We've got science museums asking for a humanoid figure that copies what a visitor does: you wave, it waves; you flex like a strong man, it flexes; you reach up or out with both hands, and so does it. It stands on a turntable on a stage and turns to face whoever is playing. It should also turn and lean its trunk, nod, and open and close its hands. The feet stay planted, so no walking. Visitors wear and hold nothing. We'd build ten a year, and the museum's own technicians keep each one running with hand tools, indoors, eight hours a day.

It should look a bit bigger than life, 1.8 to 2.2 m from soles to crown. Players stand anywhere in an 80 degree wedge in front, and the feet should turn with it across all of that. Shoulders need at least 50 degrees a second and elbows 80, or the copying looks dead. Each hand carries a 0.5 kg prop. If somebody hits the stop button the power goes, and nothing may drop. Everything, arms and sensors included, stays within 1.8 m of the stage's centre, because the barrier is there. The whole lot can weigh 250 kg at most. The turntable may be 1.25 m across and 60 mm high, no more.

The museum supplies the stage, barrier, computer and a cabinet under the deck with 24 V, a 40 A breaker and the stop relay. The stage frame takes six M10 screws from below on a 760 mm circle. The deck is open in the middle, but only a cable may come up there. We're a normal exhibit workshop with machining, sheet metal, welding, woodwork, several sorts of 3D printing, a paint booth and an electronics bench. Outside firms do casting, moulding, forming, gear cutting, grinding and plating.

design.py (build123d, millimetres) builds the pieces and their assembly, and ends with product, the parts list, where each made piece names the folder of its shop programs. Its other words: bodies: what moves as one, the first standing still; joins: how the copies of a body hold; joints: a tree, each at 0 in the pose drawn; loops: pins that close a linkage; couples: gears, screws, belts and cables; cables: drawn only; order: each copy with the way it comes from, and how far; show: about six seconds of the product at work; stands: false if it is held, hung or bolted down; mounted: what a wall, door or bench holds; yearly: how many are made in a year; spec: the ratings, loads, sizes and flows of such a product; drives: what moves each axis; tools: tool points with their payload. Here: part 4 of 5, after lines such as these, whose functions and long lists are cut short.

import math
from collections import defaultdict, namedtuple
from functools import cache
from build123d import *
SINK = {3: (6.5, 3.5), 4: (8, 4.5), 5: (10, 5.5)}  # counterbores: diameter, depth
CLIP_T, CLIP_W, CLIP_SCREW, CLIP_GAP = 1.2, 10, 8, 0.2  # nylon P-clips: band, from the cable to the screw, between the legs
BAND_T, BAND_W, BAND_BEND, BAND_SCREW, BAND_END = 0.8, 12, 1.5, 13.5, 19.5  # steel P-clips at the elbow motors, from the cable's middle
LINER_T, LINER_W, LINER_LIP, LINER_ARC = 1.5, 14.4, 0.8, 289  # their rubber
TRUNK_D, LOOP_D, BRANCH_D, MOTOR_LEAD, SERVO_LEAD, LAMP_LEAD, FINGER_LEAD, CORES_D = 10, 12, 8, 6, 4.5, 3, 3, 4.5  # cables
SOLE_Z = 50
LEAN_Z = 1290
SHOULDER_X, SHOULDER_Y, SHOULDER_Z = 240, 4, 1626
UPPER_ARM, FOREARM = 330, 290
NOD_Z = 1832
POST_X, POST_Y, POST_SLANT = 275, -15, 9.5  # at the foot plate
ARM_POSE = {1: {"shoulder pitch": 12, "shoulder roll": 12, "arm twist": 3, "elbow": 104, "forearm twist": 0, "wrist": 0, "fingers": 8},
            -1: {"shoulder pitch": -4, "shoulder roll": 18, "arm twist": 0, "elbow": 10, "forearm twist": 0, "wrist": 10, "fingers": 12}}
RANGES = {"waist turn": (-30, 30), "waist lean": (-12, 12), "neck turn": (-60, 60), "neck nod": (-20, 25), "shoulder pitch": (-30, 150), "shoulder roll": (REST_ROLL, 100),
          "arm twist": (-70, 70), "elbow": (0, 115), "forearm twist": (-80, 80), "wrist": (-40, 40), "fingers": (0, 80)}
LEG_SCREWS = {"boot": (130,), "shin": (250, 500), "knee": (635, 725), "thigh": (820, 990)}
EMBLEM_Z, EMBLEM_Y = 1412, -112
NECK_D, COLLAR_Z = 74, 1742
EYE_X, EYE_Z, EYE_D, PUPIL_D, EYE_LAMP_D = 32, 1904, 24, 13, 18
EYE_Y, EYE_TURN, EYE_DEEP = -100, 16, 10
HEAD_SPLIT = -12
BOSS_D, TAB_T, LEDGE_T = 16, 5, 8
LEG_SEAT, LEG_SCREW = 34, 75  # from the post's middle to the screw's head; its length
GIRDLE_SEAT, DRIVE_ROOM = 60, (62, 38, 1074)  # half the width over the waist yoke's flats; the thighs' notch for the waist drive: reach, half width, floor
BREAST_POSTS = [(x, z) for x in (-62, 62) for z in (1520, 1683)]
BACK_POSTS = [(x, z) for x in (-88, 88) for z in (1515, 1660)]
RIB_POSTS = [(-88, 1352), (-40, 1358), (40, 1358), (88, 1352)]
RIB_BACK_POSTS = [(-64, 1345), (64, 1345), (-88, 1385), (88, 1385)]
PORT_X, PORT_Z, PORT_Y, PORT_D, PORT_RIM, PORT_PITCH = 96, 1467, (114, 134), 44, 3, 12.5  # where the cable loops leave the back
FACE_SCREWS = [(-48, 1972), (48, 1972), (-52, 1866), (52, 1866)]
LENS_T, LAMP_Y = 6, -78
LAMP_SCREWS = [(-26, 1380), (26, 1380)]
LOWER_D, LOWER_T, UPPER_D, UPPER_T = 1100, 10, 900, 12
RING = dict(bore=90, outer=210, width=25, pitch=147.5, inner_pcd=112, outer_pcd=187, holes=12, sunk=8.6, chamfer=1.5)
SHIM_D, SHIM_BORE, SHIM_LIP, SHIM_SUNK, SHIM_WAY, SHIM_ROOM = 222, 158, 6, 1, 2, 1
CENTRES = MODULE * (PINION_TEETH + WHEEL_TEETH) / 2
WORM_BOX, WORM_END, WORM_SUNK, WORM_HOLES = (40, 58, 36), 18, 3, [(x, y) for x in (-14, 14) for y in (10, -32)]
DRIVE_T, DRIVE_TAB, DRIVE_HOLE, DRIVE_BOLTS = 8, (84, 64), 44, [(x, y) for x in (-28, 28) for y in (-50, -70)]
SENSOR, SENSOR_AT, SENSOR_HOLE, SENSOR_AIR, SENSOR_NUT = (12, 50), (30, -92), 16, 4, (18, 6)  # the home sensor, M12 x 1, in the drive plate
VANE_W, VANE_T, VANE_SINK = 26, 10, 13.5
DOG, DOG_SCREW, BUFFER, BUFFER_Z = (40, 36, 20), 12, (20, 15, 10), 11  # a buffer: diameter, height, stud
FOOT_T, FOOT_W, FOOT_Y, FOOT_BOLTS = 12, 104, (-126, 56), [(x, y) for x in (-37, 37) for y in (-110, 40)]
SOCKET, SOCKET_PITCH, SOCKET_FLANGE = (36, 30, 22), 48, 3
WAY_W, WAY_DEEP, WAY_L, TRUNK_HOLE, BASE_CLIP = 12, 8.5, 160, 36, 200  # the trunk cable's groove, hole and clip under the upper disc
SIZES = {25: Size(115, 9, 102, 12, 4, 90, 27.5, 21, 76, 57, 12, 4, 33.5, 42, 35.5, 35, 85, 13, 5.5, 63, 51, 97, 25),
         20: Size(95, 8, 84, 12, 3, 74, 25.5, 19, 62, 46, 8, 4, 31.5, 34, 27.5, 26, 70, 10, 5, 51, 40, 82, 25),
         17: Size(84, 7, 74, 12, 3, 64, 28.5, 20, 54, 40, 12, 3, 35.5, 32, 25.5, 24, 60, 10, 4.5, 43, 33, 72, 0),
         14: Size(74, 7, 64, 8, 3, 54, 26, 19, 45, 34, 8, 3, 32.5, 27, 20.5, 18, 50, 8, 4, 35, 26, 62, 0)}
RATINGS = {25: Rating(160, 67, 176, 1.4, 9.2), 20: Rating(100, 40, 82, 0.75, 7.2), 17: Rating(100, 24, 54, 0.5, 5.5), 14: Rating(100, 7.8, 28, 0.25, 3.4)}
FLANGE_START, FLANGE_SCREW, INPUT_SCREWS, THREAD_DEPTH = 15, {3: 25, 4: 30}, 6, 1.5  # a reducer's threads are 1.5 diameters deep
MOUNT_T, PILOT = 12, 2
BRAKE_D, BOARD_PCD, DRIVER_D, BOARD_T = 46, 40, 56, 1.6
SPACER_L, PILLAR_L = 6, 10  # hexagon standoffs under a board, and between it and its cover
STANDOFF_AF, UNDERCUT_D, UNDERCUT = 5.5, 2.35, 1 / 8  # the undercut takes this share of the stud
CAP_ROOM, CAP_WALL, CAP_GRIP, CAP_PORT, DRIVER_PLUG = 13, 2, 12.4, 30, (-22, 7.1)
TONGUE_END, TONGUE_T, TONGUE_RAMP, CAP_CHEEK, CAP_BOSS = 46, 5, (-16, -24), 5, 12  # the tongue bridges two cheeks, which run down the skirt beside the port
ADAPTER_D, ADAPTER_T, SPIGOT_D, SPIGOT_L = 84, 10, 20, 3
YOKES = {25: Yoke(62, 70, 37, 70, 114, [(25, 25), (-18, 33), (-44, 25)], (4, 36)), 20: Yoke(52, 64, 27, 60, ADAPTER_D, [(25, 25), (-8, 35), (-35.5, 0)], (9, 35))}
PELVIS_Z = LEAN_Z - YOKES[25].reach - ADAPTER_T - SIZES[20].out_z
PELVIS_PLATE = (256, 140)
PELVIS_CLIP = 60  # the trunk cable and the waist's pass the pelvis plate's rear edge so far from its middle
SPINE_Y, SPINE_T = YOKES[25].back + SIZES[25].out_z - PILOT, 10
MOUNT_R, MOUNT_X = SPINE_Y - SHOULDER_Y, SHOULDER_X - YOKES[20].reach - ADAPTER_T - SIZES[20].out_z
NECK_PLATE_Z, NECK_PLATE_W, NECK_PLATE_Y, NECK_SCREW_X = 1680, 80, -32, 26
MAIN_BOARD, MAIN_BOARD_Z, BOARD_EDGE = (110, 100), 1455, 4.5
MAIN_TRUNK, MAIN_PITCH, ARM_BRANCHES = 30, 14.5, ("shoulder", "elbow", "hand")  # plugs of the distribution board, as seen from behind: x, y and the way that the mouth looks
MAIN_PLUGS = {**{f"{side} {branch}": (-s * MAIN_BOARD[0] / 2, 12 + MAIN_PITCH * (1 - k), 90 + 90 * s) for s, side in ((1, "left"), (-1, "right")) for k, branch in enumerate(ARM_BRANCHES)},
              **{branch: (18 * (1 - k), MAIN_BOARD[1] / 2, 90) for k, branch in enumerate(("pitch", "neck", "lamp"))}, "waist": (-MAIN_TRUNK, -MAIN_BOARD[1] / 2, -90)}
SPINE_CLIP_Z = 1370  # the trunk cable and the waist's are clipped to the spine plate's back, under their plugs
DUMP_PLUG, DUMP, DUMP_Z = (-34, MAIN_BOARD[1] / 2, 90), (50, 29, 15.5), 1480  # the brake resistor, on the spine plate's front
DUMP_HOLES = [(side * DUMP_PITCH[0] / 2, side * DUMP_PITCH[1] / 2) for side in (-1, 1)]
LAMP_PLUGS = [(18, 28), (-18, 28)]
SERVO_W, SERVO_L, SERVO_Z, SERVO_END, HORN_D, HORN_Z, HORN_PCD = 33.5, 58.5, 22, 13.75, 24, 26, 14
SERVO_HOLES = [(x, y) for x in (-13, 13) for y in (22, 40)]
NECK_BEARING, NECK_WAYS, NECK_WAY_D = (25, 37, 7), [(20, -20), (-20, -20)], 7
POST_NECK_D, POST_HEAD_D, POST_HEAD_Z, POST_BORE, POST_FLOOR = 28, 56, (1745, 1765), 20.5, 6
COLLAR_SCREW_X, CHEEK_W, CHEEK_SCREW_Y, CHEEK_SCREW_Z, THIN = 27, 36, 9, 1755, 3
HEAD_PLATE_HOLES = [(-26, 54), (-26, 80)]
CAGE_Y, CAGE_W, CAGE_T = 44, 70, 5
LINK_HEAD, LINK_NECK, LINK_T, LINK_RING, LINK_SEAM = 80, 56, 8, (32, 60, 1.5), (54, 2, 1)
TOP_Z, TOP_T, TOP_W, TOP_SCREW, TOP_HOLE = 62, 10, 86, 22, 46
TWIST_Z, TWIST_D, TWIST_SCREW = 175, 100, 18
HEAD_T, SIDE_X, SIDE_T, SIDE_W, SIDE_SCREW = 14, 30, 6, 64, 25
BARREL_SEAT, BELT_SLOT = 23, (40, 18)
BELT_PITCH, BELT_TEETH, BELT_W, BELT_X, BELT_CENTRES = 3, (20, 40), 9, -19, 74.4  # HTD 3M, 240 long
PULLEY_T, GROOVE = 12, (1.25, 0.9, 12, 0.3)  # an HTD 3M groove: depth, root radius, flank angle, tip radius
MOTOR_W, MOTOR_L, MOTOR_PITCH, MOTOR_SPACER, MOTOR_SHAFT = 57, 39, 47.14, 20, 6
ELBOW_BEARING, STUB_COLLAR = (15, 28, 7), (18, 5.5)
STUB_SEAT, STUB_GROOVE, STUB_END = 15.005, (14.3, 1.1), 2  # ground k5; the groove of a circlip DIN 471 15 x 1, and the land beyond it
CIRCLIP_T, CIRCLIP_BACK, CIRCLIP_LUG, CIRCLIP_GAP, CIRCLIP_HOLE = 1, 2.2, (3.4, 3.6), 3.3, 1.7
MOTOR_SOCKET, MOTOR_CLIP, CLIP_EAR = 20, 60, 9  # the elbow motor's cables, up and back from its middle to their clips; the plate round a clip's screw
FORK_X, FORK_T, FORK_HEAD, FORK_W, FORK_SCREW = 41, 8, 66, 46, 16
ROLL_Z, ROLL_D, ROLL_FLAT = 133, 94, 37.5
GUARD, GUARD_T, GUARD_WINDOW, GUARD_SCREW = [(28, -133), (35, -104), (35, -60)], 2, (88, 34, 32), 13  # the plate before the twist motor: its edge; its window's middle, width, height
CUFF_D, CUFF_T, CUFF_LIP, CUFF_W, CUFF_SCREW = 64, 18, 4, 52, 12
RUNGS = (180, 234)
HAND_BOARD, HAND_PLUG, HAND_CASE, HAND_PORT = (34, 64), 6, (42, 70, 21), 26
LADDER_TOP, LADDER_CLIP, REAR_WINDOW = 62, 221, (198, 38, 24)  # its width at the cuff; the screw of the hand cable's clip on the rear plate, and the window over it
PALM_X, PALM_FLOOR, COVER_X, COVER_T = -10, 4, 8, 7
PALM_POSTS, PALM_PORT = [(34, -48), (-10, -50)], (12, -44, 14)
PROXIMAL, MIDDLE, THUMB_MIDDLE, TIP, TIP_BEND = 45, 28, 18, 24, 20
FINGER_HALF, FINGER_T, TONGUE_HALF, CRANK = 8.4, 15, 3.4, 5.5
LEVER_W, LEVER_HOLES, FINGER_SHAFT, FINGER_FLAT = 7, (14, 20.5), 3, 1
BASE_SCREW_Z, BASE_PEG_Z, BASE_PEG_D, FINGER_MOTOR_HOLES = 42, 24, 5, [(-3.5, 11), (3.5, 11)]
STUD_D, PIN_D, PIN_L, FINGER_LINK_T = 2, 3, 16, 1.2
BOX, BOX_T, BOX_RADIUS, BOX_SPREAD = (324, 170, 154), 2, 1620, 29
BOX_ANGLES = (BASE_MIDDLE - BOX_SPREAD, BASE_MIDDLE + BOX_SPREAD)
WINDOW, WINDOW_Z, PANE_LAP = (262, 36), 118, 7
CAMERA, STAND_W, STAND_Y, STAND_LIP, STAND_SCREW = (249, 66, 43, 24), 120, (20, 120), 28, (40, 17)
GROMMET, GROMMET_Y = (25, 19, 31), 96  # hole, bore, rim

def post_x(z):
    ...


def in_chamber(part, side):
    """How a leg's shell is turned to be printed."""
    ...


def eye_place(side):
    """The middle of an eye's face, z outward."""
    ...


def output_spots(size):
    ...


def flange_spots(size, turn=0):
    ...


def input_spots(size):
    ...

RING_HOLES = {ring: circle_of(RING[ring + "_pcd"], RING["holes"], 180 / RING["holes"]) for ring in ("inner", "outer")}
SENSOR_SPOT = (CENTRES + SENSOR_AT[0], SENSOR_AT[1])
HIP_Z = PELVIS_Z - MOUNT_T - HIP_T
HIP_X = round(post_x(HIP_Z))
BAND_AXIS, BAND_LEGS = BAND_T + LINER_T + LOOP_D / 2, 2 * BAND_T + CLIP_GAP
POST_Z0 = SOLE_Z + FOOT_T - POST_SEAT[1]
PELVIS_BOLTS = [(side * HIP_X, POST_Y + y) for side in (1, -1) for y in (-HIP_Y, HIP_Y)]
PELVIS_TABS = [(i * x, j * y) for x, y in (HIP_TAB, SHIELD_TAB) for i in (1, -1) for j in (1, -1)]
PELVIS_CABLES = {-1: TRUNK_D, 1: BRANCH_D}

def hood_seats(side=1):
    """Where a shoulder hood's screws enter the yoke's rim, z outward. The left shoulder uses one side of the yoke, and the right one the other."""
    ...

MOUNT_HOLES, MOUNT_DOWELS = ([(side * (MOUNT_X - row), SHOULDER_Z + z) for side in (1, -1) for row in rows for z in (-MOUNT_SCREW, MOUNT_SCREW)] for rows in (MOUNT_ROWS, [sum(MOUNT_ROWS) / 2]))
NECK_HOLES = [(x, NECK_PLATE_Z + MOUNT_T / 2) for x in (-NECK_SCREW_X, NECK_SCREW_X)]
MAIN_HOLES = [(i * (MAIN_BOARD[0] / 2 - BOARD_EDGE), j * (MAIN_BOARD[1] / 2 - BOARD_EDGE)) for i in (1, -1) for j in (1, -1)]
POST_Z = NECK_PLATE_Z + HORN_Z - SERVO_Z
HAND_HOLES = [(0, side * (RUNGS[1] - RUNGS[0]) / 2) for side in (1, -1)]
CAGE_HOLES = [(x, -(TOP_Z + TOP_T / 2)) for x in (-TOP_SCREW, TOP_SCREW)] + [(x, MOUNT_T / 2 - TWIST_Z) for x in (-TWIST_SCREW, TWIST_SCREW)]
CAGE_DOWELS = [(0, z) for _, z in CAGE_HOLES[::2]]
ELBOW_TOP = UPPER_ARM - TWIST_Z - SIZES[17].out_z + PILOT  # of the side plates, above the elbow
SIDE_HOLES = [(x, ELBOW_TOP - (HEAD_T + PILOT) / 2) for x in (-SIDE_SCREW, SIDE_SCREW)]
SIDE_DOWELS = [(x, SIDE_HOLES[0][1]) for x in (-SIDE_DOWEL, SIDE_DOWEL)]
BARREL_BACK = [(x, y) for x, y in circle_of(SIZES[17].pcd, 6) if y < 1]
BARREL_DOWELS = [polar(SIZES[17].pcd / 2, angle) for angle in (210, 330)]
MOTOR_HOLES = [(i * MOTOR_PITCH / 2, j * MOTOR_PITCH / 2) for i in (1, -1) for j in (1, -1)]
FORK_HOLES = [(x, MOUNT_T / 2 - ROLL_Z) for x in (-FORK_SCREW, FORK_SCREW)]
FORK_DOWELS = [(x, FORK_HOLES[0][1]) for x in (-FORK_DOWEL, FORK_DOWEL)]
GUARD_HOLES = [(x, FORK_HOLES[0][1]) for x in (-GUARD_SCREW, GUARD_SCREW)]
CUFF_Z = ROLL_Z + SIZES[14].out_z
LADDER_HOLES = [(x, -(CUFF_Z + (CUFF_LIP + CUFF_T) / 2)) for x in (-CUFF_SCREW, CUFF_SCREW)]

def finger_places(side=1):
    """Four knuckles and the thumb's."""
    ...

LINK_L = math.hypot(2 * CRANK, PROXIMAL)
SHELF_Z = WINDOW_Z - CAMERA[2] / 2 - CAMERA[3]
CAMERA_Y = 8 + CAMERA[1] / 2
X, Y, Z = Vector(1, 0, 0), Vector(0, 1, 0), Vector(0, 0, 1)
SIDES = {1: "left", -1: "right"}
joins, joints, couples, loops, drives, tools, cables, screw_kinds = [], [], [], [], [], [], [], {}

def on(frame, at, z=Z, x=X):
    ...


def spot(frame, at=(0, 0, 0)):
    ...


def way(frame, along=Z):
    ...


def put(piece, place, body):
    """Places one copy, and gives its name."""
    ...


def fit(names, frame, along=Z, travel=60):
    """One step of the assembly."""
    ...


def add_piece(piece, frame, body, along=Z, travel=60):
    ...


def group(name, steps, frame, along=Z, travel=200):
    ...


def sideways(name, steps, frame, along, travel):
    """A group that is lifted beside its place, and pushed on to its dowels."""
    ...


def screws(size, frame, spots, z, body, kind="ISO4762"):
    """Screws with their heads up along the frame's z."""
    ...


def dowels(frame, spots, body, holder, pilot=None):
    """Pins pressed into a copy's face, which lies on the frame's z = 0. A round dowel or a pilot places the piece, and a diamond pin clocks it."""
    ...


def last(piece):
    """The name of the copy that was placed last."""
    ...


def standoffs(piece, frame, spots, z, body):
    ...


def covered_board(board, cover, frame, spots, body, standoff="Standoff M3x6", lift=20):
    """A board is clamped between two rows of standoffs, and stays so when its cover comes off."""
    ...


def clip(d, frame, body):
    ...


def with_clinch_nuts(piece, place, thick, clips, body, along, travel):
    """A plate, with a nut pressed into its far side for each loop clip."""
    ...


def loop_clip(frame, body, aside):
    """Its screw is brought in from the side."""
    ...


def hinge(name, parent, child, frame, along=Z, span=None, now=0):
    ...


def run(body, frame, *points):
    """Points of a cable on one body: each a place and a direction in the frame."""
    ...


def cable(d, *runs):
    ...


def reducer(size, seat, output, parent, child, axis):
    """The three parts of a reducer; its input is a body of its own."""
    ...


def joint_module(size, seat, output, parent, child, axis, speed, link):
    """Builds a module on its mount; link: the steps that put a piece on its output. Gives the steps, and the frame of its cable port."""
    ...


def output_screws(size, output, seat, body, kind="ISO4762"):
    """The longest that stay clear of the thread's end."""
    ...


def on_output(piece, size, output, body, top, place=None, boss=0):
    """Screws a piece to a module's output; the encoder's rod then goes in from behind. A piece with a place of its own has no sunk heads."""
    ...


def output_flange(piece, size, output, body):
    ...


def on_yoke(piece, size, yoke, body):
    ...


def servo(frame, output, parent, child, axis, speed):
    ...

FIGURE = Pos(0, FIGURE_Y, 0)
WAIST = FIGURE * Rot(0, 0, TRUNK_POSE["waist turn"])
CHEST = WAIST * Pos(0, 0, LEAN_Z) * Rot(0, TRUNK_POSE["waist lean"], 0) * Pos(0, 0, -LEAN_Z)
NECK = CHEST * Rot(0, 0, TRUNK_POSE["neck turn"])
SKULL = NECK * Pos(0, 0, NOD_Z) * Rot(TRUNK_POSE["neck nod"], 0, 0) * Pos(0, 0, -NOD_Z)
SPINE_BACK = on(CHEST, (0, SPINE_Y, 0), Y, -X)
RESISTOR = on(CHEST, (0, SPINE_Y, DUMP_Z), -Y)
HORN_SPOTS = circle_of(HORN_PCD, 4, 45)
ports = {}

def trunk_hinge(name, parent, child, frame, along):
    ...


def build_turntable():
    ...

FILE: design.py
def build_legs():
    steps = []
    for s, side in SIDES.items():
        foot = FIGURE * Pos(s * POST_X, 0, SOLE_Z)
        post = FIGURE * Pos(s * post_x(POST_Z0), POST_Y, POST_Z0) * Rot(0, 0, 90 - 90 * s) * Rot(0, -POST_SLANT, 0)
        names = [put("Foot plate", foot, "legs"), put("Leg post", post, "legs"), put("Hip plate", FIGURE * Pos(s * HIP_X, POST_Y, HIP_Z), "legs")]
        joins.extend([[names[1], names[0], "weld"], [names[1], names[2], "weld"]])  # MIG fillets; both plates are faced and drilled afterward, in one fixture
        steps += [*group(side + " leg", [fit(name, foot) for name in names], foot), screws("M8x20", foot, FOOT_BOLTS, FOOT_T, "legs")]
    plate = FIGURE * Pos(0, 0, PELVIS_Z)
    output = on(WAIST, (0, 0, PELVIS_Z + SIZES[20].out_z), Z, -Y)
    trunk_hinge("waist turn", "legs", "waist", plate, Z)
    module, ports["waist turn"] = joint_module(20, plate * Rot(0, 0, -90), output, "legs", "waist", "waist turn", 30, output_flange("Waist flange", 25, output, "waist"))
    steps += [*group("pelvis", [add_piece("Pelvis plate", plate, "legs"), *module], plate), screws("M8x20", plate, PELVIS_BOLTS, 0, "legs")]
    for s, side in SIDES.items():
        steps += clip(PELVIS_CABLES[s], on(plate, (s * PELVIS_CLIP, PELVIS_PLATE[1] / 2, -MOUNT_T / 2), Y, s * X), "legs")
        for half, along in (("front", -Y), ("back", Y)):
            boot, shin, knee, thigh = (put(f"{side.title()} {part} {half}", FIGURE * in_chamber(part, s).inverse(), "legs") for part in LEG_SCREWS)
            joins.append([knee, thigh, "glue"])
            steps += [fit(boot, FIGURE, along, 150), fit(shin, FIGURE, along, 150), *group(thigh, [fit(knee, FIGURE), fit(thigh, FIGURE)], FIGURE, along, 150)]
        steps.append(screws(f"4.8x{LEG_SCREW}", on(FIGURE, (0, POST_Y, 0), Y, -X), [(-s * post_x(z), z) for heights in LEG_SCREWS.values() for z in heights], LEG_SEAT, "legs", "TAPPING"))
    steps += [{"put": [put(side.title() + " hip shell", FIGURE, "legs")], "path": [[0, 0, 40], [s * 140, 0, 140]]} for s, side in SIDES.items()]
    steps += [add_piece("Front shield", FIGURE, "legs", -Y, 200), add_piece("Rear shield", FIGURE, "legs", Y, 200)]
    return [*steps, screws("M5x16", plate, PELVIS_TABS, LEDGE_T, "legs")]


def build_chest():
    yoke = on(WAIST, (0, YOKES[25].back, LEAN_Z), Y, Z)
    output = on(CHEST, (0, SPINE_Y + PILOT, LEAN_Z), Y, Z)
    trunk_hinge("waist lean", "waist", "chest", yoke, Z)
    module, ports["waist lean"] = joint_module(25, yoke * Rot(0, 0, -90), output, "waist", "chest", "waist lean", 30, on_output("Spine plate", 25, output, "chest", SPINE_T - PILOT, SPINE_BACK))
    steps = [*on_yoke("Waist yoke", 25, yoke, "waist"), *module]
    steps += [{"put": [put("Waist cover", WAIST, "waist")], "path": [way(WAIST, -Y * 45), way(WAIST, Z * 130)]},
              *[screws("M4x12", on(yoke, (0, 0, -MOUNT_T / 2), s * Y), [(0, 0)], GIRDLE_SEAT + TAB_T, "waist") for s in SIDES]]
    board = SPINE_BACK * Pos(0, MAIN_BOARD_Z, SPINE_T + SPACER_L)
    ports["distribution"] = board * Pos(0, 0, BOARD_T + 4)
    steps += [standoffs("Standoff M3x6", board, MAIN_HOLES, -SPACER_L, "chest"), add_piece("Distribution board", board, "chest"), screws("M3x5", board, MAIN_HOLES, BOARD_T, "chest"),
              add_piece("Brake resistor", RESISTOR, "chest"), screws("M3x8", RESISTOR, DUMP_HOLES, 2, "chest")]
    for s, side in SIDES.items():
        mount, axis = on(CHEST, (s * MOUNT_X, SHOULDER_Y, SHOULDER_Z), s * X, s * Z), side + " shoulder pitch"
        shoulder = arm_frames(s)[0]
        output = on(shoulder, (-s * (YOKES[20].reach + ADAPTER_T), 0, 0), s * X, Y)
        hinge(axis, "chest", side + " shoulder", shoulder, -X, RANGES["shoulder pitch"], ARM_POSE[s]["shoulder pitch"])
        module, ports[axis] = joint_module(20, mount * Rot(0, 0, 90 - 90 * s), output, "chest", side + " shoulder", axis, 60, output_flange("Output flange", 20, output, side + " shoulder"))
        steps += group(axis, [add_piece("Shoulder mount", mount, "chest"), dowels(SPINE_BACK, [(x, z) for x, z in MOUNT_DOWELS if s * x < 0][::s], "chest", last("Shoulder mount")), *module], CHEST, -Y)
    return [*steps, screws("M6x20", SPINE_BACK, MOUNT_HOLES, SPINE_T, "chest")]


def build_head():
    plate, post, nod = CHEST * Pos(0, 0, NECK_PLATE_Z), NECK * Pos(0, 0, POST_Z), on(NECK, (0, 0, NOD_Z), X, -Y)
    trunk_hinge("neck turn", "chest", "neck", plate, Z)
    trunk_hinge("neck nod", "neck", "head", nod, Z)
    race = Pos(0, 0, NECK_PLATE_Z + MOUNT_T - NECK_BEARING[2])
    rings = [put("Neck bearing outer", CHEST * race, "chest"), put("Neck bearing inner", NECK * race, "neck")]
    joins.extend([[rings[0], "Neck plate-1", "press"], [rings[1], "Neck post-1", "press"]])
    under = Pos(0, 0, NECK_PLATE_Z - SERVO_Z)
    # The bearing is pressed on the post first, over the collar, whose rim then presses its outer ring into the plate.
    spindle = [add_piece("Neck post", post, "neck"), add_piece("Neck collar", plate * Pos(0, 0, MOUNT_T), "chest", -Z, 70), fit(rings, plate, -Z, 20)]
    steps = [add_piece("Neck plate", plate, "chest"), fit(servo(CHEST * under, NECK * under, "chest", "neck", "neck turn", 90), plate, -Z),
             screws("M3x16", plate, SERVO_HOLES, MOUNT_T - SINK[3][1], "chest"), *group("neck spindle", spindle, plate, Z, 20),
             screws("M3x12", plate, [(-COLLAR_SCREW_X, 0), (COLLAR_SCREW_X, 0)], MOUNT_T + TAB_T, "chest"), screws("M3x12", post, HORN_SPOTS, POST_FLOOR, "neck")]
    horn = servo(nod, on(SKULL, (0, 0, NOD_Z), X, -Y), "neck", "head", "neck nod", 60)
    for s in (1, -1):
        cheek = on(NECK, (s * SERVO_Z, 0, NOD_Z), s * X, -s * Y)
        steps += [add_piece("Neck cheek", cheek, "neck"), screws("M4x10", cheek, [(x, NOD_Z - CHEEK_SCREW_Z) for x in (-CHEEK_SCREW_Y, CHEEK_SCREW_Y)], THIN, "neck")]
        steps += [fit(horn, NECK, -X)] * (s > 0) + [screws("M3x8", cheek, SERVO_HOLES, THIN, "neck")]
    steps += [add_piece("Neck sleeve", NECK, "neck", Z, 110), screws("M4x10", on(NECK, (0, 0, CHEEK_SCREW_Z), Y), [(0, 0)], POST_HEAD_D / 2 + 4, "neck")]
    sides = {s: on(SKULL, (s * HORN_Z, 0, NOD_Z), s * X, s * Y) for s in (1, -1)}
    for s, frame in sides.items():
        steps += [fit(put("Head plate", on(SKULL, (s * (HORN_Z + THIN / 2) - THIN / 2, 0, NOD_Z), X, Y), "head"), frame), screws("M3x8", frame, HORN_SPOTS, THIN, "head")]
    steps.append(add_piece("Skull", SKULL, "head", Y, 150))
    steps += [screws("4.8x16", frame, [(s * y, z) for y, z in HEAD_PLATE_HOLES], THIN, "head", "TAPPING") for s, frame in sides.items()]
    face = [add_piece("Face", SKULL, "head"), add_piece("Visor", SKULL, "head", -Y, 120)]
    joins.append(["Visor-1", "Face-1", "glue"])
    for s in (1, -1):
        frame = SKULL * eye_place(s)
        eye, lamp = put("Eye", frame, "head"), put("Eye lamp", frame * Pos(0, 0, -EYE_DEEP - 2.5), "head")
        joins.extend([[eye, "Face-1", "glue"], [lamp, eye, "glue"]])
        face += group(eye, [fit(eye, frame), fit(lamp, frame, -Z)], frame, Z, 30)
    steps += [*group("face", face, SKULL, -Y, 150), screws("4.8x22", on(SKULL, (0, HEAD_SPLIT, 0), Y, -X), FACE_SCREWS, 10, "head", "TAPPING")]
    return [*group("head", steps, CHEST, Z, 120), screws("M5x20", SPINE_BACK, NECK_HOLES, SPINE_T, "chest")]


LAMP = on(CHEST, (0, LAMP_Y + BOARD_T, EMBLEM_Z), -Y)


def build_front_shells():
    joins.append(["Emblem lens-1", "Rib shell-1", "glue"])
    ribs = [add_piece("Rib shell", CHEST, "chest"), add_piece("Emblem lens", CHEST, "chest", -Y), add_piece("Lamp board", LAMP, "chest", -Z),
            screws("2.9x9.5", on(CHEST, (0, LAMP_Y, 0), Y, -X), LAMP_SCREWS, BOARD_T, "chest", "TAPPING")]
    return [add_piece("Breast plate", CHEST, "chest", -Y, 220), *group("ribs", ribs, CHEST, -Y, 220), screws("4.8x22", SPINE_BACK, BREAST_POSTS + RIB_POSTS, SPINE_T, "chest", "TAPPING")]


def build_back_shells():
    bushes = [put("Cable bush", on(CHEST, (s * PORT_X, PORT_Y[1], PORT_Z), Y), "chest") for s in SIDES]
    joins.extend([bush, "Upper back-1", "snap"] for bush in bushes)
    clips = [step for s, d in PELVIS_CABLES.items() for step in clip(d, on(CHEST, (s * MAIN_TRUNK, SPINE_Y + SPINE_T, SPINE_CLIP_Z), Y, -s * X), "chest")]
    return [*clips, add_piece("Upper back", CHEST, "chest", Y, 150), add_piece("Lower back", CHEST, "chest", Y, 150), screws("M5x12", SPINE_BACK, BACK_POSTS + RIB_BACK_POSTS, SPINE_T + TAB_T, "chest"),
            fit(bushes, CHEST, Y, 30)]


def arm_frames(s):
    """Shoulder, upper arm, elbow, fork, forearm and hand. From the elbow on the right arm is the left one turned half round."""
    pose, half = ARM_POSE[s], Rot(0, 0, 90 - 90 * s)
    shoulder = CHEST * Pos(s * SHOULDER_X, SHOULDER_Y, SHOULDER_Z) * Rot(-pose["shoulder pitch"], 0, 0)
    upper = shoulder * Rot(0, -s * pose["shoulder roll"], 0)
    elbow = upper * Rot(0, 0, s * pose["arm twist"]) * Pos(0, 0, -UPPER_ARM) * half
    fork = elbow * Rot(-s * pose["elbow"], 0, 0)
    forearm = fork * Rot(0, 0, s * pose["forearm twist"])
    return shoulder, upper, elbow, fork, forearm, forearm * Pos(0, 0, -FOREARM) * Rot(0, pose["wrist"], 0)


def build_finger(frame, hand, name, curl, tip):
    """The link runs from the palm's side of the knuckle to the back of the next joint, so both bend together."""
    first = frame * Rot(0, curl, 0)
    anchor, joint = complex(-CRANK, CRANK), PROXIMAL * complex(-math.sin(math.radians(curl)), -math.cos(math.radians(curl)))
    apart, crank = abs(anchor - joint), math.hypot(CRANK, CRANK)
    turn = math.acos((apart**2 + crank**2 - LINK_L**2) / (2 * apart * crank))
    lever = (anchor - joint) / apart * crank * complex(math.cos(turn), -math.sin(turn))
    second = frame * Pos(joint.real, 0, joint.imag) * Rot(0, 45 - math.degrees(math.atan2(lever.imag, lever.real)), 0)
    along, side = joint + lever - anchor, -FINGER_HALF - 0.5
    link = on(frame, (-CRANK, side, CRANK), -Y, (along.real, 0, along.imag))
    outer, bar = name + " tip", name + " link"
    hinge(name, hand, name, frame, Y, RANGES["fingers"], curl)
    hinge(outer, name, outer, second, Y)
    hinge(bar, hand, bar, link)
    loops.append({"between": [bar, outer], "at": spot(link, (LINK_L, 0, 0)), "axis": way(link)})
    base, motor = put("Finger base", frame, hand), [put("Finger motor", frame, hand), put("Finger motor shaft", first, name)]
    proximal, distal, pin = put("Finger root", first, name), put(tip, second, outer), put("Finger pin", on(second, (0, -PIN_L / 2, 0), Y), outer)
    levers = [put(piece, on(first, (0, y, 0), -Y), name) for piece, y in (("Knuckle lever", FINGER_HALF), ("Tapped knuckle lever", THIN - FINGER_HALF))]
    studs = [put("Link stud", link * Pos(x, 0, FINGER_LINK_T + 0.2), body) for x, body in ((0, hand), (LINK_L, outer))]
    joins.extend([*[[lever, motor[1], "glue"] for lever in levers], [pin, distal, "press"], [studs[0], base, "press"], [studs[1], distal, "press"]])  # their holes are printed small and drilled to the pins' size; the pins' ridges grip
    drives.append({"joint": name, "by": motor, "rated": 0.1, "peak": 0.3, "speed": 90})
    steps = [fit(base, frame), fit(motor, frame, X, 20), screws("M2x6", on(frame, (0, -8.5, 0), -Y), FINGER_MOTOR_HOLES, 0, hand), fit(levers[0], frame, Y, 10), fit(levers[1], frame, -Y, 10),
             fit(proximal, first, -Z, 20), screws("M2x16", on(first, (0, 0, 0), Y), [(0, y) for y in LEVER_HOLES], FINGER_HALF, name), fit(distal, second, -Z, 20), fit(pin, frame, Y, 22), add_piece("Finger link", link, bar, Z, 10), fit(studs, link, Z, 8)]
    return [*group(name, steps, frame, X, 30), screws("2.9x13", on(frame, (PALM_X - PALM_FLOOR, 0, BASE_SCREW_Z), -X, Y), [(0, 0)], 0, hand, "TAPPING")]


def build_arm(s):
    side, pose = SIDES[s], ARM_POSE[s]
    shoulder, upper, elbow, fork, forearm, hand = arm_frames(s)
    b = {part: f"{side} {part}" for part in ("shoulder", "upper arm", "elbow frame", "fork", "forearm", "hand", "elbow motor")}
    for axis, parent, child, frame, along in (("shoulder roll", "shoulder", "upper arm", shoulder, -s * Y), ("arm twist", "upper arm", "elbow frame", upper, s * Z), ("elbow", "elbow frame", "fork", elbow, -s * X),
                                              ("forearm twist", "fork", "forearm", fork, s * Z), ("wrist", "forearm", "hand", hand, Y)):
        hinge(f"{side} {axis}", b[parent], b[child], frame, along, RANGES[axis], pose[axis])

    # shoulder roll
    yoke, link = on(shoulder, (0, -YOKES[20].back, 0), -Y, s * X), on(upper, (0, -CAGE_Y - PILOT, 0), -Y)
    module, ports[side + " roll"] = joint_module(20, yoke * Rot(0, 0, 90 * s), link, b["shoulder"], b["upper arm"], side + " shoulder roll", 60, on_output("Shoulder link", 20, link, b["upper arm"], LINK_T))
    hood = yoke * Rot(0, 0, 90 - 90 * s)
    steps = [*on_yoke("Yoke", 20, yoke, b["shoulder"]), *module, add_piece(side.title() + " shoulder hood", shoulder, b["shoulder"], Z, 110),
             *[{**screws("M4x12", hood * seat.location, [(0, 0)], TAB_T, b["shoulder"]), "travel": 40} for seat in hood_seats()]]

    # arm twist, in its cage: top and mount each go on their own dowel, and the back's clearance holes take the pitch that results
    mount, back = on(upper, (0, 0, -TWIST_Z), -Z), on(upper, (0, CAGE_Y, 0), Y, -X)
    head = on(elbow, (0, 0, ELBOW_TOP - PILOT), -Z)
    module, ports[side + " twist"] = joint_module(17, mount * Rot(0, 0, 90), head, b["upper arm"], b["elbow frame"], side + " arm twist", 90, on_output("Elbow head", 17, head, b["elbow frame"], HEAD_T))
    for piece, place, more, dowel in zip(("Cage top", "Twist mount"), (upper * Pos(0, 0, -TOP_Z - TOP_T), mount), ([], module), CAGE_DOWELS):
        built = [add_piece(piece, place, b["upper arm"]), dowels(link * Pos(0, 0, -PILOT), [dowel], b["upper arm"], last(piece)), *more]
        steps += [*sideways(last(piece), built, upper, Y, 130), screws("M5x12", link, [at for at in CAGE_HOLES if at[1] == dowel[1]], LINK_T - SINK[5][1], b["upper arm"])]
    steps += [add_piece("Cage back", back, b["upper arm"]), screws("M5x12", back, CAGE_HOLES, CAGE_T, b["upper arm"])]

    # elbow
    own, big, out = b["elbow frame"], SIZES[17], on(fork, (FORK_X + PILOT, 0, 0), X, Y)
    seat, outer, inner = on(elbow, (BARREL_SEAT, 0, 0), X, Y), on(elbow, (SIDE_X, 0, 0), X, Y), on(elbow, (-SIDE_X, 0, 0), -X, -Y)
    motor, belt, rotor = on(elbow, (MOTOR_SPACER - SIDE_X, 0, BELT_CENTRES), X, Y), on(elbow, (BELT_X, 0, 0), X, Y), side + " elbow rotor"
    gears, pulley = reducer(17, seat, out, own, b["fork"], side + " elbow"), put("Elbow pulley", seat * Pos(0, 0, -big.in_z), rotor)
    unit, small = [put("Elbow motor", motor, own), put("Elbow motor shaft", motor, b["elbow motor"])], put("Motor pulley", belt * Pos(0, BELT_CENTRES), b["elbow motor"])
    plate, stub, band = put("Inner side plate", inner, own), put("Elbow stub", inner * Pos(0, 0, SIDE_T), own), put("Elbow belt", belt, own)
    hinge(b["elbow motor"], own, b["elbow motor"], motor)
    couples.append({"follows": b["elbow motor"], "drive": rotor, "between": [small, pulley], "belt": band})
    drives.append({"joint": side + " elbow", "by": unit, "rated": 21, "peak": RATINGS[17].peak, "speed": 90, "brake": False})
    race = inner * Pos(0, 0, SIDE_T + STUB_COLLAR[1])
    rings = [put("Elbow bearing outer", race, b["fork"]), put("Elbow bearing inner", race, own)]
    pivot = [fit(stub, inner), fit(rings, inner, Z, 20), add_piece("Elbow circlip", race * Pos(0, 0, ELBOW_BEARING[2] + STUB_GROOVE[1] - CIRCLIP_T), own, Z, 10)]
    joins.extend([[small, unit[1], "glue"], [stub, plate, "glue"], [rings[1], stub, "press"]])
    eared = on(elbow, (SIDE_X + SIDE_T * (s < 0), 0, 0), s * X, s * Y)
    clips = [on(elbow, (SIDE_X, s * MOTOR_CLIP, BELT_CENTRES + k * MOTOR_SOCKET), -X, -k * Z) for k in (1, -1)]
    motor_spots = [(x, BELT_CENTRES + y) for x, y in MOTOR_HOLES]
    drive = [fit(unit, motor), fit(small, motor, -Z), {"put": [band], "path": [way(motor, Y * 55), way(motor, -Z * 20)]},
             fit([put("Spacer M4x20", inner * Pos(x, y, -MOTOR_SPACER), own) for x, y in motor_spots], inner), fit(plate, inner), screws("M4x30", inner, motor_spots, SIDE_T, own),
             *group(stub, pivot, inner, Z, 60)]
    frame = [add_piece("Elbow barrel", seat, own), *group(side + " elbow gear", [fit(gears, seat), fit(pulley, seat, -Z), screws("M3x16", on(seat, (0, 0, 0), -Z), input_spots(17), big.in_z + PULLEY_T, rotor)], seat, Z, 70),
             *with_clinch_nuts("Outer side plate", eared, SIDE_T, clips, own, s * Z, 60), screws("M3x20", outer, flange_spots(17), SIDE_T, own), dowels(inner, BARREL_DOWELS, own, last("Elbow barrel"))]
    steps += [dowels(outer, SIDE_DOWELS, own, last("Elbow head")), *sideways(side + " elbow", frame, elbow, X, 40), screws("M4x16", outer, SIDE_HOLES, SIDE_T, own),
              *group(b["elbow motor"], drive, inner, Z, 80), {**screws("M4x16", inner, BARREL_BACK + SIDE_HOLES, SIDE_T, own), "travel": 60}, *[step for at in clips for step in loop_clip(at, own, way(elbow, s * Y * 100))]]

    # fork and forearm twist
    idle = on(fork, (-FORK_X - PILOT, 0, 0), -X, -Y)
    mount, cuff = on(fork, (0, 0, -ROLL_Z), -Z, Y), on(forearm, (0, 0, -CUFF_Z), -Z)
    module, ports[side + " forearm"] = joint_module(14, mount * Rot(0, 0, 75 + 90 * s), cuff, b["fork"], b["forearm"], side + " forearm twist", 120, on_output("Cuff", 14, cuff, b["forearm"], CUFF_T))
    twist = [add_piece("Forearm mount", mount, b["fork"]), dowels(out * Pos(0, 0, -PILOT), FORK_DOWELS, b["fork"], last("Forearm mount")), *module]
    steps += [add_piece("Driven fork plate", out, b["fork"], Z, 20), output_screws(17, out, FORK_T - PILOT, b["fork"], "ISO7380"),
              *sideways(side + " forearm twist", twist, fork, -X, 100), screws("M5x12", out, FORK_HOLES, FORK_T - PILOT - SINK[5][1], b["fork"]),
              add_piece("Idle fork plate", idle, b["fork"], Z, 20),
              {"put": screws("M5x12", idle, FORK_HOLES, FORK_T - PILOT - SINK[5][1], b["fork"])["put"], "path": [way(idle, Z * 25), way(CHEST, -Y * 300)]}]
    guard = on(fork, (0, -s * ROLL_FLAT, 0), -s * Y, s * X)
    steps += [add_piece("Forearm plate", guard, b["fork"], Z, 10), screws("M3x10", guard, GUARD_HOLES, GUARD_T, b["fork"], "ISO7380")]

    # ladder, hand board and wrist
    own, rungs = b["forearm"], [(x, y - FOREARM) for x, y in SERVO_HOLES]
    rear, front = on(forearm, (0, s * SERVO_Z, 0), s * Y, -s * X), on(forearm, (0, -s * SERVO_Z, 0), -s * Y, s * X)
    board = on(forearm, (0, s * (SERVO_Z - SPACER_L), -sum(RUNGS) / 2), -s * Y, s * X)
    ports[side + " hand"] = board * Pos(0, 0, BOARD_T + CAP_ROOM / 2)
    wrist = servo(on(forearm, (0, 0, -FOREARM), -Y), on(hand, (0, 0, 0), -Y), own, b["hand"], side + " wrist", 120)
    grip = on(forearm, (0, s * (SERVO_Z + THIN), -LADDER_CLIP - BAND_SCREW), s * Y, Z)
    steps += [*with_clinch_nuts("Rear ladder plate", rear, THIN, [grip], own, Z, 20), screws("M4x10", rear, LADDER_HOLES, THIN, own, "ISO7380"), fit(wrist, front), screws("M3x10", rear, rungs, THIN, own, "ISO7380"),
              *covered_board("Hand board", "Hand board case", board, HAND_HOLES, own, "Short standoff M3x6"),
              add_piece("Ladder plate", front, own, Z, 20), screws("M4x10", front, LADDER_HOLES, THIN, own, "ISO7380"), screws("M3x10", front, rungs, THIN, own, "ISO7380"),
              *loop_clip(grip, own, way(grip, Z * 20))]

    # hand
    palm = [add_piece(side.title() + " palm", hand, b["hand"])]
    for finger, place in zip(("index", "middle finger", "ring finger", "little finger", "thumb"), finger_places(s)):
        palm += build_finger(hand * place, b["hand"], f"{side} {finger}", pose["fingers"], "Thumb tip" if finger == "thumb" else "Finger tip")
    palm += [add_piece(side.title() + " hand cover", hand, b["hand"], X), screws("2.9x13", on(hand, (COVER_X + 4, 0, 0), X, Y), [(s * y, z) for y, z in PALM_POSTS], 0, b["hand"], "TAPPING")]
    steps += [*group(b["hand"], palm, hand, -Z, 40), *[screws("M3x12", on(hand, (0, 0, 0), k * Y), HORN_SPOTS, HORN_Z + 6, b["hand"], "ISO7380") for k in (1, -1)]]
    tools.append({"on": side.title() + " palm-1", "at": spot(hand, (PALM_X - PALM_FLOOR, 0, -80)), "payload_kg": 0.5})
    return steps


def box_frame(angle):
    return Rot(0, 0, angle) * Pos(0, -BOX_RADIUS, 0)

def build_camera_box(angle):
    box = box_frame(angle)
    pane = on(box, (0, BOX_T, WINDOW_Z), Y)
    sheet, lip = put("Camera stand", box, "deck"), on(box, (0, BOX[1] - 2 * BOX_T, STAND_SCREW[1]), -Y)
    nuts, grommet = [put("Clinch nut M4", lip * Pos(side * STAND_SCREW[0], 0), "deck") for side in (1, -1)], put("Grommet", box * Pos(0, GROMMET_Y, SHELF_Z), "deck")
    joins.extend([*[[nut, sheet, "press"] for nut in nuts], [grommet, sheet, "snap"]])
    stand = [fit(sheet, box), fit(nuts, lip, Z, 10), fit(grommet, box, Z, 10), add_piece("Depth camera", box * Pos(0, CAMERA_Y, SHELF_Z), "deck"), screws("6.35x9.5", on(box, (0, CAMERA_Y, SHELF_Z - BOX_T), -Z), [(0, 0)], 0, "deck", "UNC")]
    cover, window = put("Camera cover", box, "deck"), put("Window pane", pane, "deck")
    ends = [put("Camera side", on(box, (s * (BOX[0] - BOX_T) / 2 - BOX_T / 2, 0, 0), X, Y), "deck") for s in SIDES]
    joins.extend([*[[end, cover, "weld"] for end in ends], [window, cover, "glue"]])  # TIG seams, dressed flush before the paint
    case = [fit(cover, box), *[fit(end, box, s * X, 10) for end, s in zip(ends, SIDES)], fit(window, pane, Z, 20)]
    return [*group(sheet, stand, box), *group(cover, case, box),
            screws("M4x8", on(box, (0, BOX[1], 0), Y, -X), [(side * STAND_SCREW[0], STAND_SCREW[1]) for side in (1, -1)], 0, "deck", "ISO7380")]


order = [*build_turntable(), *build_legs(), *build_chest(), *build_head(), *build_arm(1), *build_arm(-1), *build_front_shells(), *build_back_shells(),
         *[step for angle in BOX_ANGLES for step in build_camera_box(angle)]]


# Cables
# Supply: one rail of 24 V, 40 A, from a 1 kW unit in the cabinet under the stage, through a 40 A breaker and the contactors of a
# two-channel safety relay: either stop button cuts the rail. The spring brakes then hold waist and shoulders, and the worms hold base
# and fingers; elbows, twists, wrists and head sink slowly against their gearing. Cabinet, computer and the barrier that keeps
# visitors out of reach of the open arms are left out.
# The base socket lies on the turntable's axis and turns with it; the cabinet's torsion lead hangs 0.6 m under it and takes the twist.
# Base socket -> trunk cable (4 x 2.5 mm2 and CAN), clipped under the upper disc and tied up the outside of the right post -> distribution board.
# Above 26.3 V that board's chopper switches the brake resistor (10 ohm, 69 W) across the rail, and burns what the drives feed back.
# Its branches, each 24 V and CAN behind a plug-in blade fuse, run from node to node. The drives' have a 15 A fuse, and for each
# pole two cores of 0.75 mm2 and two contacts of 8.5 A. With all its drives at peak torque and full speed at once, each draws 10 to 12 A:
#   waist: lean driver -> turn driver -> down the left leg to the base motor (own driver and encoder) -> home sensor
#   pitch: right driver -> left driver
#   shoulder, each side: roll driver -> twist driver
#   elbow, each side: elbow motor (own driver and encoder) -> forearm driver
# The others, by their fuses:
#   hand, 4 A, 0.75 mm2, each side: hand board -> wrist servo       neck, 4 A, 0.5 mm2: turn servo -> nod servo
#   lamp, 1 A, 0.25 mm2: lamp board (three strings at 24 V; 5 V, 0.2 A) -> eye lamps
# All drives at their rated load together take about 30 A. Each reports its current, and the controller slows all axes alike before the sum passes 40 A.
# CAN, 500 kbit/s: the board's repeaters join six lines. The trunk is one; each other is two branches end to end (shoulder and elbow of
# each arm, the hands, pitch and waist, neck and lamp), with 120 ohm at both last nodes: a driver's jumper, or a bought drive's own switch.
# A driver board gives its stator 10 A steady and 12 A at the peak, reads its Hall sensors, lifts its brake (24 V, 0.3 A, through a
# transistor that is fully on at 2.5 V; held open at half of that current), carries the output's encoder and makes 3.3 V.
# A hand board makes 6 V, 2 A for five finger motors, each on a lead with its Hall encoder's wires; the fingers find their zero
# by closing gently to the stop. At each start the base finds the vane's edge.
# Each depth camera has its own lead, 12 V and USB 3, through the deck to the computer.
# Each thick moving cable is gripped before its plug: by a clip on the spine plate, the bush in the back, a lined clip at the elbow motor
# or behind the forearm, or two ties on the tongue of its cap. Ties and plug bodies are not drawn

# The way of each arm's hanging loops, from the shoulder: outward, back, up
# Those from the back are long enough to pass under the armpit with the arm overhead: on both arms the shoulder's hangs 575 free,
# the elbow's 740 and the hand's 1050.
# The one across the elbow is 440 long on both arms, 375 of it free between clip and tie: from straight to fully bent it keeps a radius of more than three diameters.
LOOPS = {1: {"elbow": [((-169, 287, -127), (0, 1, -0.7)), ((-70, 325, -363), (1, -0.9, -0.4)), ((14, 176, -290), (0.1, -1, 1))],
             "hand": [((-150, 317, -198), (0.2, 0.2, -1)), ((-85, 109, -487), (0.2, -1, -0.5)), ((-48, -132, -469), (0.2, -1, 0.5))],
             "forearm": [((4, 123, -318), (-0.3, 0.3, -1)), ((-18, 68, -413), (-0.1, -1, -0.6)), ((-19, -32, -426), (0.2, -1, 0.5))]},
         -1: {"elbow": [((-201, 229, -184), (-0.1, 0.7, -1)), ((-95, 254, -420), (1, -0.4, -0.1)), ((10, 165, -296), (0.2, -0.7, 1))],
              "hand": [((-234, 252, -216), (-0.4, 0.9, -1)), ((-134, 328, -628), (0.45, -1, -0.15)), ((-74, 56, -594), (0.55, -1, 0.4))],
              "forearm": [((31, 160, -285), (0.1, 1, -0.6)), ((32, 194, -366), (0, -0.3, -1)), ((21, 121, -419), (-0.1, -1, 0))]}}
SHOULDER_LOOPS = {1: (190, 270, 1410), -1: (190, 302, 1410)}  # where the shoulder's loop turns behind the chest: outward, back, height


def driver_plug(name, body, plug, inward, reach=TONGUE_END):
    """A cable's straight end in a driver's plug (1 or -1)."""
    ends = [(DRIVER_PLUG[0], plug * DRIVER_PLUG[1], 0), (-reach, plug * DRIVER_PLUG[1], 0)]
    return run(body, ports[name], *[(at, X if inward else -X) for at in (ends[::-1] if inward else ends)])


def branch(name, reach=10):
    """A cable's straight start in a plug of the distribution board."""
    x, y, angle = MAIN_PLUGS[name]
    out = X.rotate(Axis.Z, angle)
    return run("chest", ports["distribution"], *[(Vector(x, y) + out * far, out) for far in (0, reach)])


def around(radius, angle, z, turn=1, rise=0):
    """A point on a circle about z, with the way along it."""
    out = X.rotate(Axis.Z, angle)
    return out * radius + Z * z, Z.cross(out) * turn + Z * rise


def in_clip(side):
    """A cable's way through its clip behind the pelvis plate: up on the right, down on the left."""
    y = PELVIS_PLATE[1] / 2 + CLIP_T + PELVIS_CABLES[side] / 2
    return run("legs", FIGURE, *[((side * PELVIS_CLIP, y, PELVIS_Z - MOUNT_T / 2 + side * z), -side * Z) for z in (CLIP_W / 2, -CLIP_W / 2)])


def in_spine_clip(side):
    """A cable's way through its clip under the distribution board: up on the right, down on the left."""
    y = SPINE_Y + SPINE_T + CLIP_T + PELVIS_CABLES[side] / 2
    return run("chest", CHEST, *[((side * MAIN_TRUNK, y, SPINE_CLIP_Z + side * z), -side * Z) for z in (CLIP_W / 2, -CLIP_W / 2)])


def wire_base():
    deck, slant, beside = Location(), math.tan(math.radians(POST_SLANT)), 26
    groove, hung = SOLE_Z - UPPER_T + WAY_DEEP - TRUNK_D / 2 - 0.2, SOLE_Z - UPPER_T - CLIP_T - TRUNK_D / 2
    level = [(SOCKET[1] / 2, groove - 6), (48, groove), (SHIM_D / 2, groove), (WAY_L - 5, hung), (POST_X - 23, hung)]
    cable(TRUNK_D, run("legs", deck, *[((-x, 0, z), -X) for x, z in level], ((-POST_X - 10, 0, 66), Z)),
          run("legs", FIGURE, *[((-post_x(z) - beside, POST_Y - beside, z), (slant, 0, 1)) for z in (190, 980)], ((-post_x(1060) - 40, POST_Y, 1060), (0.2, 0.7, 1)), ((-108, 38, 1130), (1, 0.75, 0.7))),
          in_clip(-1), run("legs", FIGURE, ((-43, 85, 1231), (0.9, 0.3, 1))), run("chest", CHEST, ((16, 87, 1282), Z), ((-15, 76, 1331), (-0.8, -0.2, 1))), in_spine_clip(-1),
          run("chest", ports["distribution"], ((MAIN_TRUNK, -MAIN_BOARD[1] / 2, 2), Y)))
    down = [((post_x(z) + beside, POST_Y - beside, z), (slant, 0, -1)) for z in (1020, 190)]
    cable(MOTOR_LEAD, driver_plug("waist turn", "legs", 1, False), run("legs", FIGURE, ((4, 72, 1118), (0.6, -0.1, 1)), ((78, 46, 1154), (1, -0.4, 0)), ((130, 14, 1112), (0.4, -0.5, -1)), ((post_x(1065) + 38, POST_Y, 1065), (0.1, -0.6, -1)), *down),
          run("legs", deck, ((CENTRES + 8, -2, SOLE_Z + DRIVE_T + WORM_BOX[2]), (0, -0.3, -1))))
    (x, y), top = SENSOR_SPOT, LOWER_T + VANE_T + SENSOR_AIR + SENSOR[1]
    cable(LAMP_LEAD, run("legs", deck, ((x, y, top), Z), ((x + 2, y + 16, top + 14), Y), ((x + 4, -40, top + 10), Y), ((CENTRES + WORM_BOX[0] / 2, -22, top + 10), -X)))
    for angle in BOX_ANGLES:
        cable(6, run("deck", box_frame(angle), ((0, CAMERA_Y + CAMERA[1] / 2, WINDOW_Z), Y), ((0, GROMMET_Y, SHELF_Z + 20), -Z), ((0, GROMMET_Y, 0), -Z)))


def wire_trunk():
    cable(BRANCH_D, branch("waist")[:1], in_spine_clip(1), run("chest", CHEST, ((44, 79, 1318), (0.55, 0.1, -1))),
          run("waist", WAIST, ((80, 54, 1269), (0.5, -1, -0.3)), ((83, -44, 1287), (-0.65, -1, 0.4))), driver_plug("waist lean", "waist", -1, True))
    cable(BRANCH_D, driver_plug("waist lean", "waist", 1, False), run("waist", WAIST, ((72, -57, 1255), (0.1, 0.35, -1)), ((102, -44, 1211), (1, -0.1, -0.1))),
          run("legs", FIGURE, ((143, 12, 1212), Y), ((122, 64, 1215), (-1, 0.6, 0)), ((86, 75, 1216), -X)), in_clip(1),  # a loop that closes as the waist turns left
          run("legs", FIGURE, ((24, 90, 1118), (-0.6, 0, -1))), driver_plug("waist turn", "legs", -1, True))
    for s in SIDES:
        x, y, _ = DUMP_PLUG
        cable(2, run("chest", ports["distribution"], ((x - s * 1.5, y - 3, 0), Y)), run("chest", CHEST, ((28 + s * 1.5, SPINE_Y + SPINE_T / 2, 1544), -Y), ((14 + s * 22, 44, 1518), (s - 0.6, 0, -1))),
              run("chest", RESISTOR, ((s * (DUMP[0] / 2 + 8), 1.5, DUMP[2] / 2), -Y)))
    cable(BRANCH_D, branch("pitch", 14), run("chest", CHEST, ((-28, 48, 1548), (-0.4, -1, 0))), driver_plug("right shoulder pitch", "chest", -1, True))
    cable(BRANCH_D, driver_plug("right shoulder pitch", "chest", 1, False), run("chest", CHEST, ((0, -2, 1536), X)), driver_plug("left shoulder pitch", "chest", -1, True))
    under, (right, left), gap = NECK_PLATE_Z - 2 * SERVO_Z, NECK_WAYS, (POST_HEAD_D + NECK_D - 7) / 4
    cable(SERVO_LEAD, branch("neck", 60), run("chest", CHEST, ((0, 55, 1596), -Y), ((0, 34, under - 16), Z), ((0, 34, under), Z)))
    cable(SERVO_LEAD, run("chest", CHEST, ((6, 22, under), -Z), ((13, 1, under - 24), (0.3, -1, 0)), ((*right, under), Z), ((*right, NECK_PLATE_Z + 16), Z), around(25, 35, 1721, rise=0.2)),
          run("neck", NECK, (around(gap, 120, POST_HEAD_Z[0])[0], Z), (around(gap, 120, 1780)[0], Z), ((-10, SERVO_W / 2, 1806), (0.3, -0.7, 1))))
    (bus_x, plug_z), (eye_x, _), plug_y = *LAMP_PLUGS, LAMP_Y + BOARD_T + 4
    cable(LAMP_LEAD, branch("lamp", 20), run("chest", CHEST, ((bus_x, 58, 1545), -Y), ((bus_x, 10, 1490), (0, -0.6, -1)), ((bus_x, plug_y, EMBLEM_Z + plug_z), -Y)))
    eyes, pad = {s: SKULL * eye_place(s) * Pos(0, 0, -EYE_DEEP - 2.5) for s in SIDES}, EYE_LAMP_D / 2 - 2
    cable(LAMP_LEAD, run("chest", CHEST, ((eye_x, plug_y, EMBLEM_Z + plug_z), Y), ((eye_x, -40, 1480), Z), ((*left, under), Z), ((*left, NECK_PLATE_Z + 16), Z), around(24, -80, 1722, rise=0.3)),
          run("neck", NECK, around(24, 10, 1731, rise=0.1), (around(gap, 60, POST_HEAD_Z[0] + 2)[0], Z), (around(gap, 60, 1820)[0], Z)),
          run("head", SKULL, ((8, 0, 1862), -Y), ((10, -45, 1872), (0.2, -1, 0.7))), run("head", eyes[1], ((0, -pad, 0), Z)))
    cable(LAMP_LEAD, run("head", eyes[1], ((0, pad, 0), -Z)), run("head", SKULL, ((0, -62, EYE_Z + pad), -X)), run("head", eyes[-1], ((0, pad, 0), Z)))


def wire_arm(s):
    side = SIDES[s]
    shoulder, upper, elbow, fork, forearm, hand = arm_frames(s)
    out = lambda *points: [((s * at[0], *at[1:]), (s * along[0], *along[1:])) for at, along in points]

    def from_back(name):
        z = PORT_Z + PORT_PITCH * (1 - ARM_BRANCHES.index(name))
        return branch(f"{side} {name}", 1)[:1] + run("chest", CHEST, *out(*[((PORT_X, y, z), (0, 1, 0)) for y in (PORT_Y[0], PORT_Y[1] + 2 * PORT_RIM)]))

    def loop(name, *carriers):
        return [run(body, upper, point)[0] for body, point in zip(carriers, out(*LOOPS[s][name]))]

    def motor_socket(k):
        """The straight between a clip and the elbow motor: into the upper socket (1), out of the lower (-1)."""
        ends = (MOTOR_CLIP + LINER_W / 2, MOTOR_W / 2)[::k]
        return run(side + " elbow frame", elbow, *[((SIDE_X - BAND_AXIS, s * y, BELT_CENTRES + k * MOTOR_SOCKET), -k * s * Y) for y in ends])

    cable(LOOP_D, from_back("shoulder"), run("chest", CHEST, *out((SHOULDER_LOOPS[s], (1, 0, -0.4)))), run(side + " shoulder", shoulder, *out(((10, 120, -190), (-0.2, -0.8, 0.8)))), driver_plug(side + " roll", side + " shoulder", -s, True))
    cable(LOOP_D, driver_plug(side + " roll", side + " shoulder", s, False), run(side + " upper arm", upper, *out(((25, 125, -190), (0.1, 1, -0.2)), ((30, 185, -140), (0, 0, 1)))), driver_plug(side + " twist", side + " upper arm", s, True, 110))
    cable(LOOP_D, from_back("elbow"), loop("elbow", "chest", side + " upper arm", side + " elbow frame"), motor_socket(1))
    cable(LOOP_D, motor_socket(-1), loop("forearm", side + " elbow frame", side + " elbow frame", side + " fork"), driver_plug(side + " forearm", side + " fork", 1, True))
    board, edge, behind, level = ports[side + " hand"], HAND_BOARD[0] / 2, s * (SERVO_Z + THIN + BAND_AXIS), -LADDER_CLIP - BAND_SCREW
    clipped = run(side + " forearm", forearm, *[((x, behind, level), X) for x in (-LINER_W / 2, LINER_W / 2)])
    cable(LOOP_D, from_back("hand"), loop("hand", "chest", side + " elbow frame", side + " fork"), clipped)
    cable(CORES_D, clipped[1:], run(side + " forearm", forearm, ((24, behind, level), X), ((44, s * 20, -218), (0, -0.75 * s, 1))),  # past the clip its cores lie slack in a thin sleeve
          run(side + " forearm", board, *[((s * x, HAND_PLUG, 0), -s * X) for x in (edge + 7, edge)]))
    cable(SERVO_LEAD, run(side + " forearm", board, ((-s * edge, HAND_PLUG, 0), -s * X)), run(side + " forearm", forearm, ((-42, 0, -230), -Z), ((-SERVO_W / 2, -s * 8, SERVO_L / 2 - FOREARM), X)))
    port_y, port_z, _ = PALM_PORT
    bends = [[((5, -12, -40), -Y)], [((5, -4, -58), (0, -0.6, -1))], [], [((5, 24, -47), (0, 1, -0.6))], [((5, -12, -36), -Y)]]
    for place, (u, v), more in zip(finger_places(s), [(-3, 0.5), (-1.6, -2.4), (1.6, -2.4), (3, 0.5), (0, 2.4)], bends):
        y, z = s * (port_y + u), port_z + v
        cable(FINGER_LEAD, run(side + " forearm", board, *[((s * x, v - HAND_PLUG, -u), s * X) for x in (10, 24)]), run(side + " forearm", forearm, ((56 + v, y, -277), -Z)),
              run(side + " hand", hand, ((COVER_X + COVER_T + 1, y, z), -X), *[((at[0], s * at[1], at[2]), Vector(along).X * X + s * Vector(along).Y * Y + Vector(along).Z * Z) for at, along in more]),
              run(side + " hand", hand * place, ((4.8, 0, 46), -Z), ((4.8, 0, 36), -Z)))


wire_base()
wire_trunk()
for hand_side in SIDES:
    wire_arm(hand_side)


# Pieces

ALU, STEEL, NYLON = "aluminium 6061-T6", "mild steel S235", "PA12"
SILVER, GUNMETAL, GREY, BLACK = "#c4c7cc paint", "#77726d paint", "#77757a paint", "black paint"
BRIGHT, ZINC, DARK = "aluminium", "zinc steel", "#222326 plastic"
REDUCERS = {size: f"strain wave reducer, hollow unit size {size} with crossed roller bearing, seals and output spigot, {r.ratio} to 1, {r.rated} N m" for size, r in RATINGS.items()}
MOTORS = {size: f"brushless motor kit without housing, 24 V to 48 V, {r.torque} N m at {r.amps} A, stack {SIZES[size].motor} by {SIZES[size].stack}, with Hall board" for size, r in RATINGS.items()}
BRAKE = "spring-applied brake for hollow shafts, with flange, 0.5 N m, 24 V 7 W, D bore 12, three holes and three threads M3, 46 x 25"
SLEWING_RING = "bolted crossed roller bearing 90 x 210 x 25, twelve holes a ring, static 76.8 kN"
BASE_MOTOR = "brushless worm gear motor 24 V 30 W, 60 rpm, 2 N m, 6 N m peak, self-locking, long D shaft 10, with encoder and CAN driver with a home input"
ELBOW_MOTOR = "flat brushless servo motor 24 V 60 W, 0.19 N m at 3000 rpm, with multi-turn absolute encoder and CAN driver"
SERVO = "CAN bus servo 24 V, 272 to 1, 2 N m rated, 10 N m stall, absolute encoder"
LOOP_CLIP = "P-clip 12 mm, band 12 wide, rubber-lined steel, M5"
FINGER_MOTOR = "N20 worm gear motor 6 V 1 W, 15 rpm, 0.1 N m, self-locking, two D shafts 3, with Hall encoder"


def made(folder, material, finish, **more):
    return {"folder": folder, "material": material, "finish": finish, **more}


def bought(name, material, finish, grams, **more):
    return {"bought": name, "material": material, "finish": finish, "grams": grams, **more}


def taps(d, spots, z, depth, male=False):
    pitch = {3: 0.5, 4: 0.7, 6: 1, 6.35: 1.27, 8: 1.25, 12: 1}[d]
    return [{"male": male, "d": d, "pitch": pitch, "from": [x, y, z], "to": [x, y, z + depth]} for x, y in spots]


def output_taps(size):
    s = SIZES[size]
    return taps(s.out_m, output_spots(size), s.out_z, -THREAD_DEPTH * s.out_m)


def standoff(length, stud, depth):
    return bought(f"male-female hexagon standoff M3 x {length} + {stud}, {STANDOFF_AF} across flats, brass", "brass", "brass", round(0.2 * length + 0.2, 1),
                  threads=taps(3, [(0, 0)], -stud * UNDERCUT, -stud + stud * UNDERCUT, male=True) + taps(3, [(0, 0)], length, -depth))


pieces = {
    "Lower disc": made("lower_disc", STEEL, GREY),
    "Upper disc": made("upper_disc", STEEL, GREY),
    "Outer shim": made("outer_shim", STEEL, "blackened steel"),
    "Slewing ring outer": bought(SLEWING_RING, "bearing steel", "ground steel", 3041),
    "Slewing ring inner": bought(SLEWING_RING, "bearing steel", "ground steel", 1859, threads=taps(8, RING_HOLES["inner"], 0, RING["width"])),
    "Drive plate": made("drive_plate", ALU, BRIGHT),
    "Pinion bearing outer": {"bought": "BEARING 6804"},
    "Pinion bearing inner": {"bought": "BEARING 6804"},
    "Home sensor": bought("inductive proximity sensor M12 x 1, 50 long, 8 mm range, PNP, 24 V", "brass", "nickel", 22, threads=taps(12, [(0, 0)], 0, SENSOR[1], male=True)),
    "Sensor nut": {"bought": "ISO4035 M12x1"},
    "Home vane": made("home_vane", STEEL, ZINC),
    "Stop dog": made("stop_dog", STEEL, ZINC),
    "Buffer": bought("rubber bump stop 20 x 15, with a stud M6 x 10", "rubber", "black rubber", 12, threads=taps(6, [(0, 0)], 0, -BUFFER[2], male=True)),
    "Stop pin": {"bought": "ISO2338 16x32"},
    "Sector dowel": {"bought": "ISO2338 12x24"},
    "Dowel 4x12": {"bought": "ISO2338 4x12"},
    "Cable clip 10": bought("nylon P-clip 10 mm, 10 wide, M4, black", "PA6", "black plastic", 0.9, flexible=True),
    "Cable clip 8": bought("nylon P-clip 8 mm, 10 wide, M4, black", "PA6", "black plastic", 0.7, flexible=True),
    "Toothed sector": made("toothed_sector", "steel C45", "blackened steel"),
    "Pinion": made("pinion", "steel C45", "blackened steel"),
    "Base motor": bought(BASE_MOTOR, "zinc alloy", "zinc", 560),
    "Base motor shaft": bought(BASE_MOTOR, "steel", "steel", 40),
    "Base socket": bought("flange socket, 4 power contacts 40 A and 8 signal contacts, keyed", "zinc alloy", "grey steel", 90),
    "Foot plate": made("foot_plate", STEEL, BLACK),
    "Leg post": made("leg_post", STEEL, BLACK),
    "Hip plate": made("hip_plate", STEEL, BLACK),
    "Pelvis plate": made("pelvis_plate", ALU, "black anodised aluminium"),
    "Left boot front": made("left_boot_front", NYLON, SILVER),
    "Left boot back": made("left_boot_back", NYLON, SILVER),
    "Left shin front": made("left_shin_front", NYLON, SILVER),
    "Left shin back": made("left_shin_back", NYLON, SILVER),
    "Left knee front": made("left_knee_front", NYLON, SILVER),
    "Left knee back": made("left_knee_back", NYLON, SILVER),
    "Left thigh front": made("left_thigh_front", NYLON, SILVER),
    "Left thigh back": made("left_thigh_back", NYLON, SILVER),
    "Left hip shell": made("left_hip_shell", NYLON, GUNMETAL),
    "Right boot front": made("right_boot_front", NYLON, SILVER),
    "Right boot back": made("right_boot_back", NYLON, SILVER),
    "Right shin front": made("right_shin_front", NYLON, SILVER),
    "Right shin back": made("right_shin_back", NYLON, SILVER),
    "Right knee front": made("right_knee_front", NYLON, SILVER),
    "Right knee back": made("right_knee_back", NYLON, SILVER),
    "Right thigh front": made("right_thigh_front", NYLON, SILVER),
    "Right thigh back": made("right_thigh_back", NYLON, SILVER),
    "Right hip shell": made("right_hip_shell", NYLON, GUNMETAL),
    "Waist cover": made("waist_cover", NYLON, BLACK),
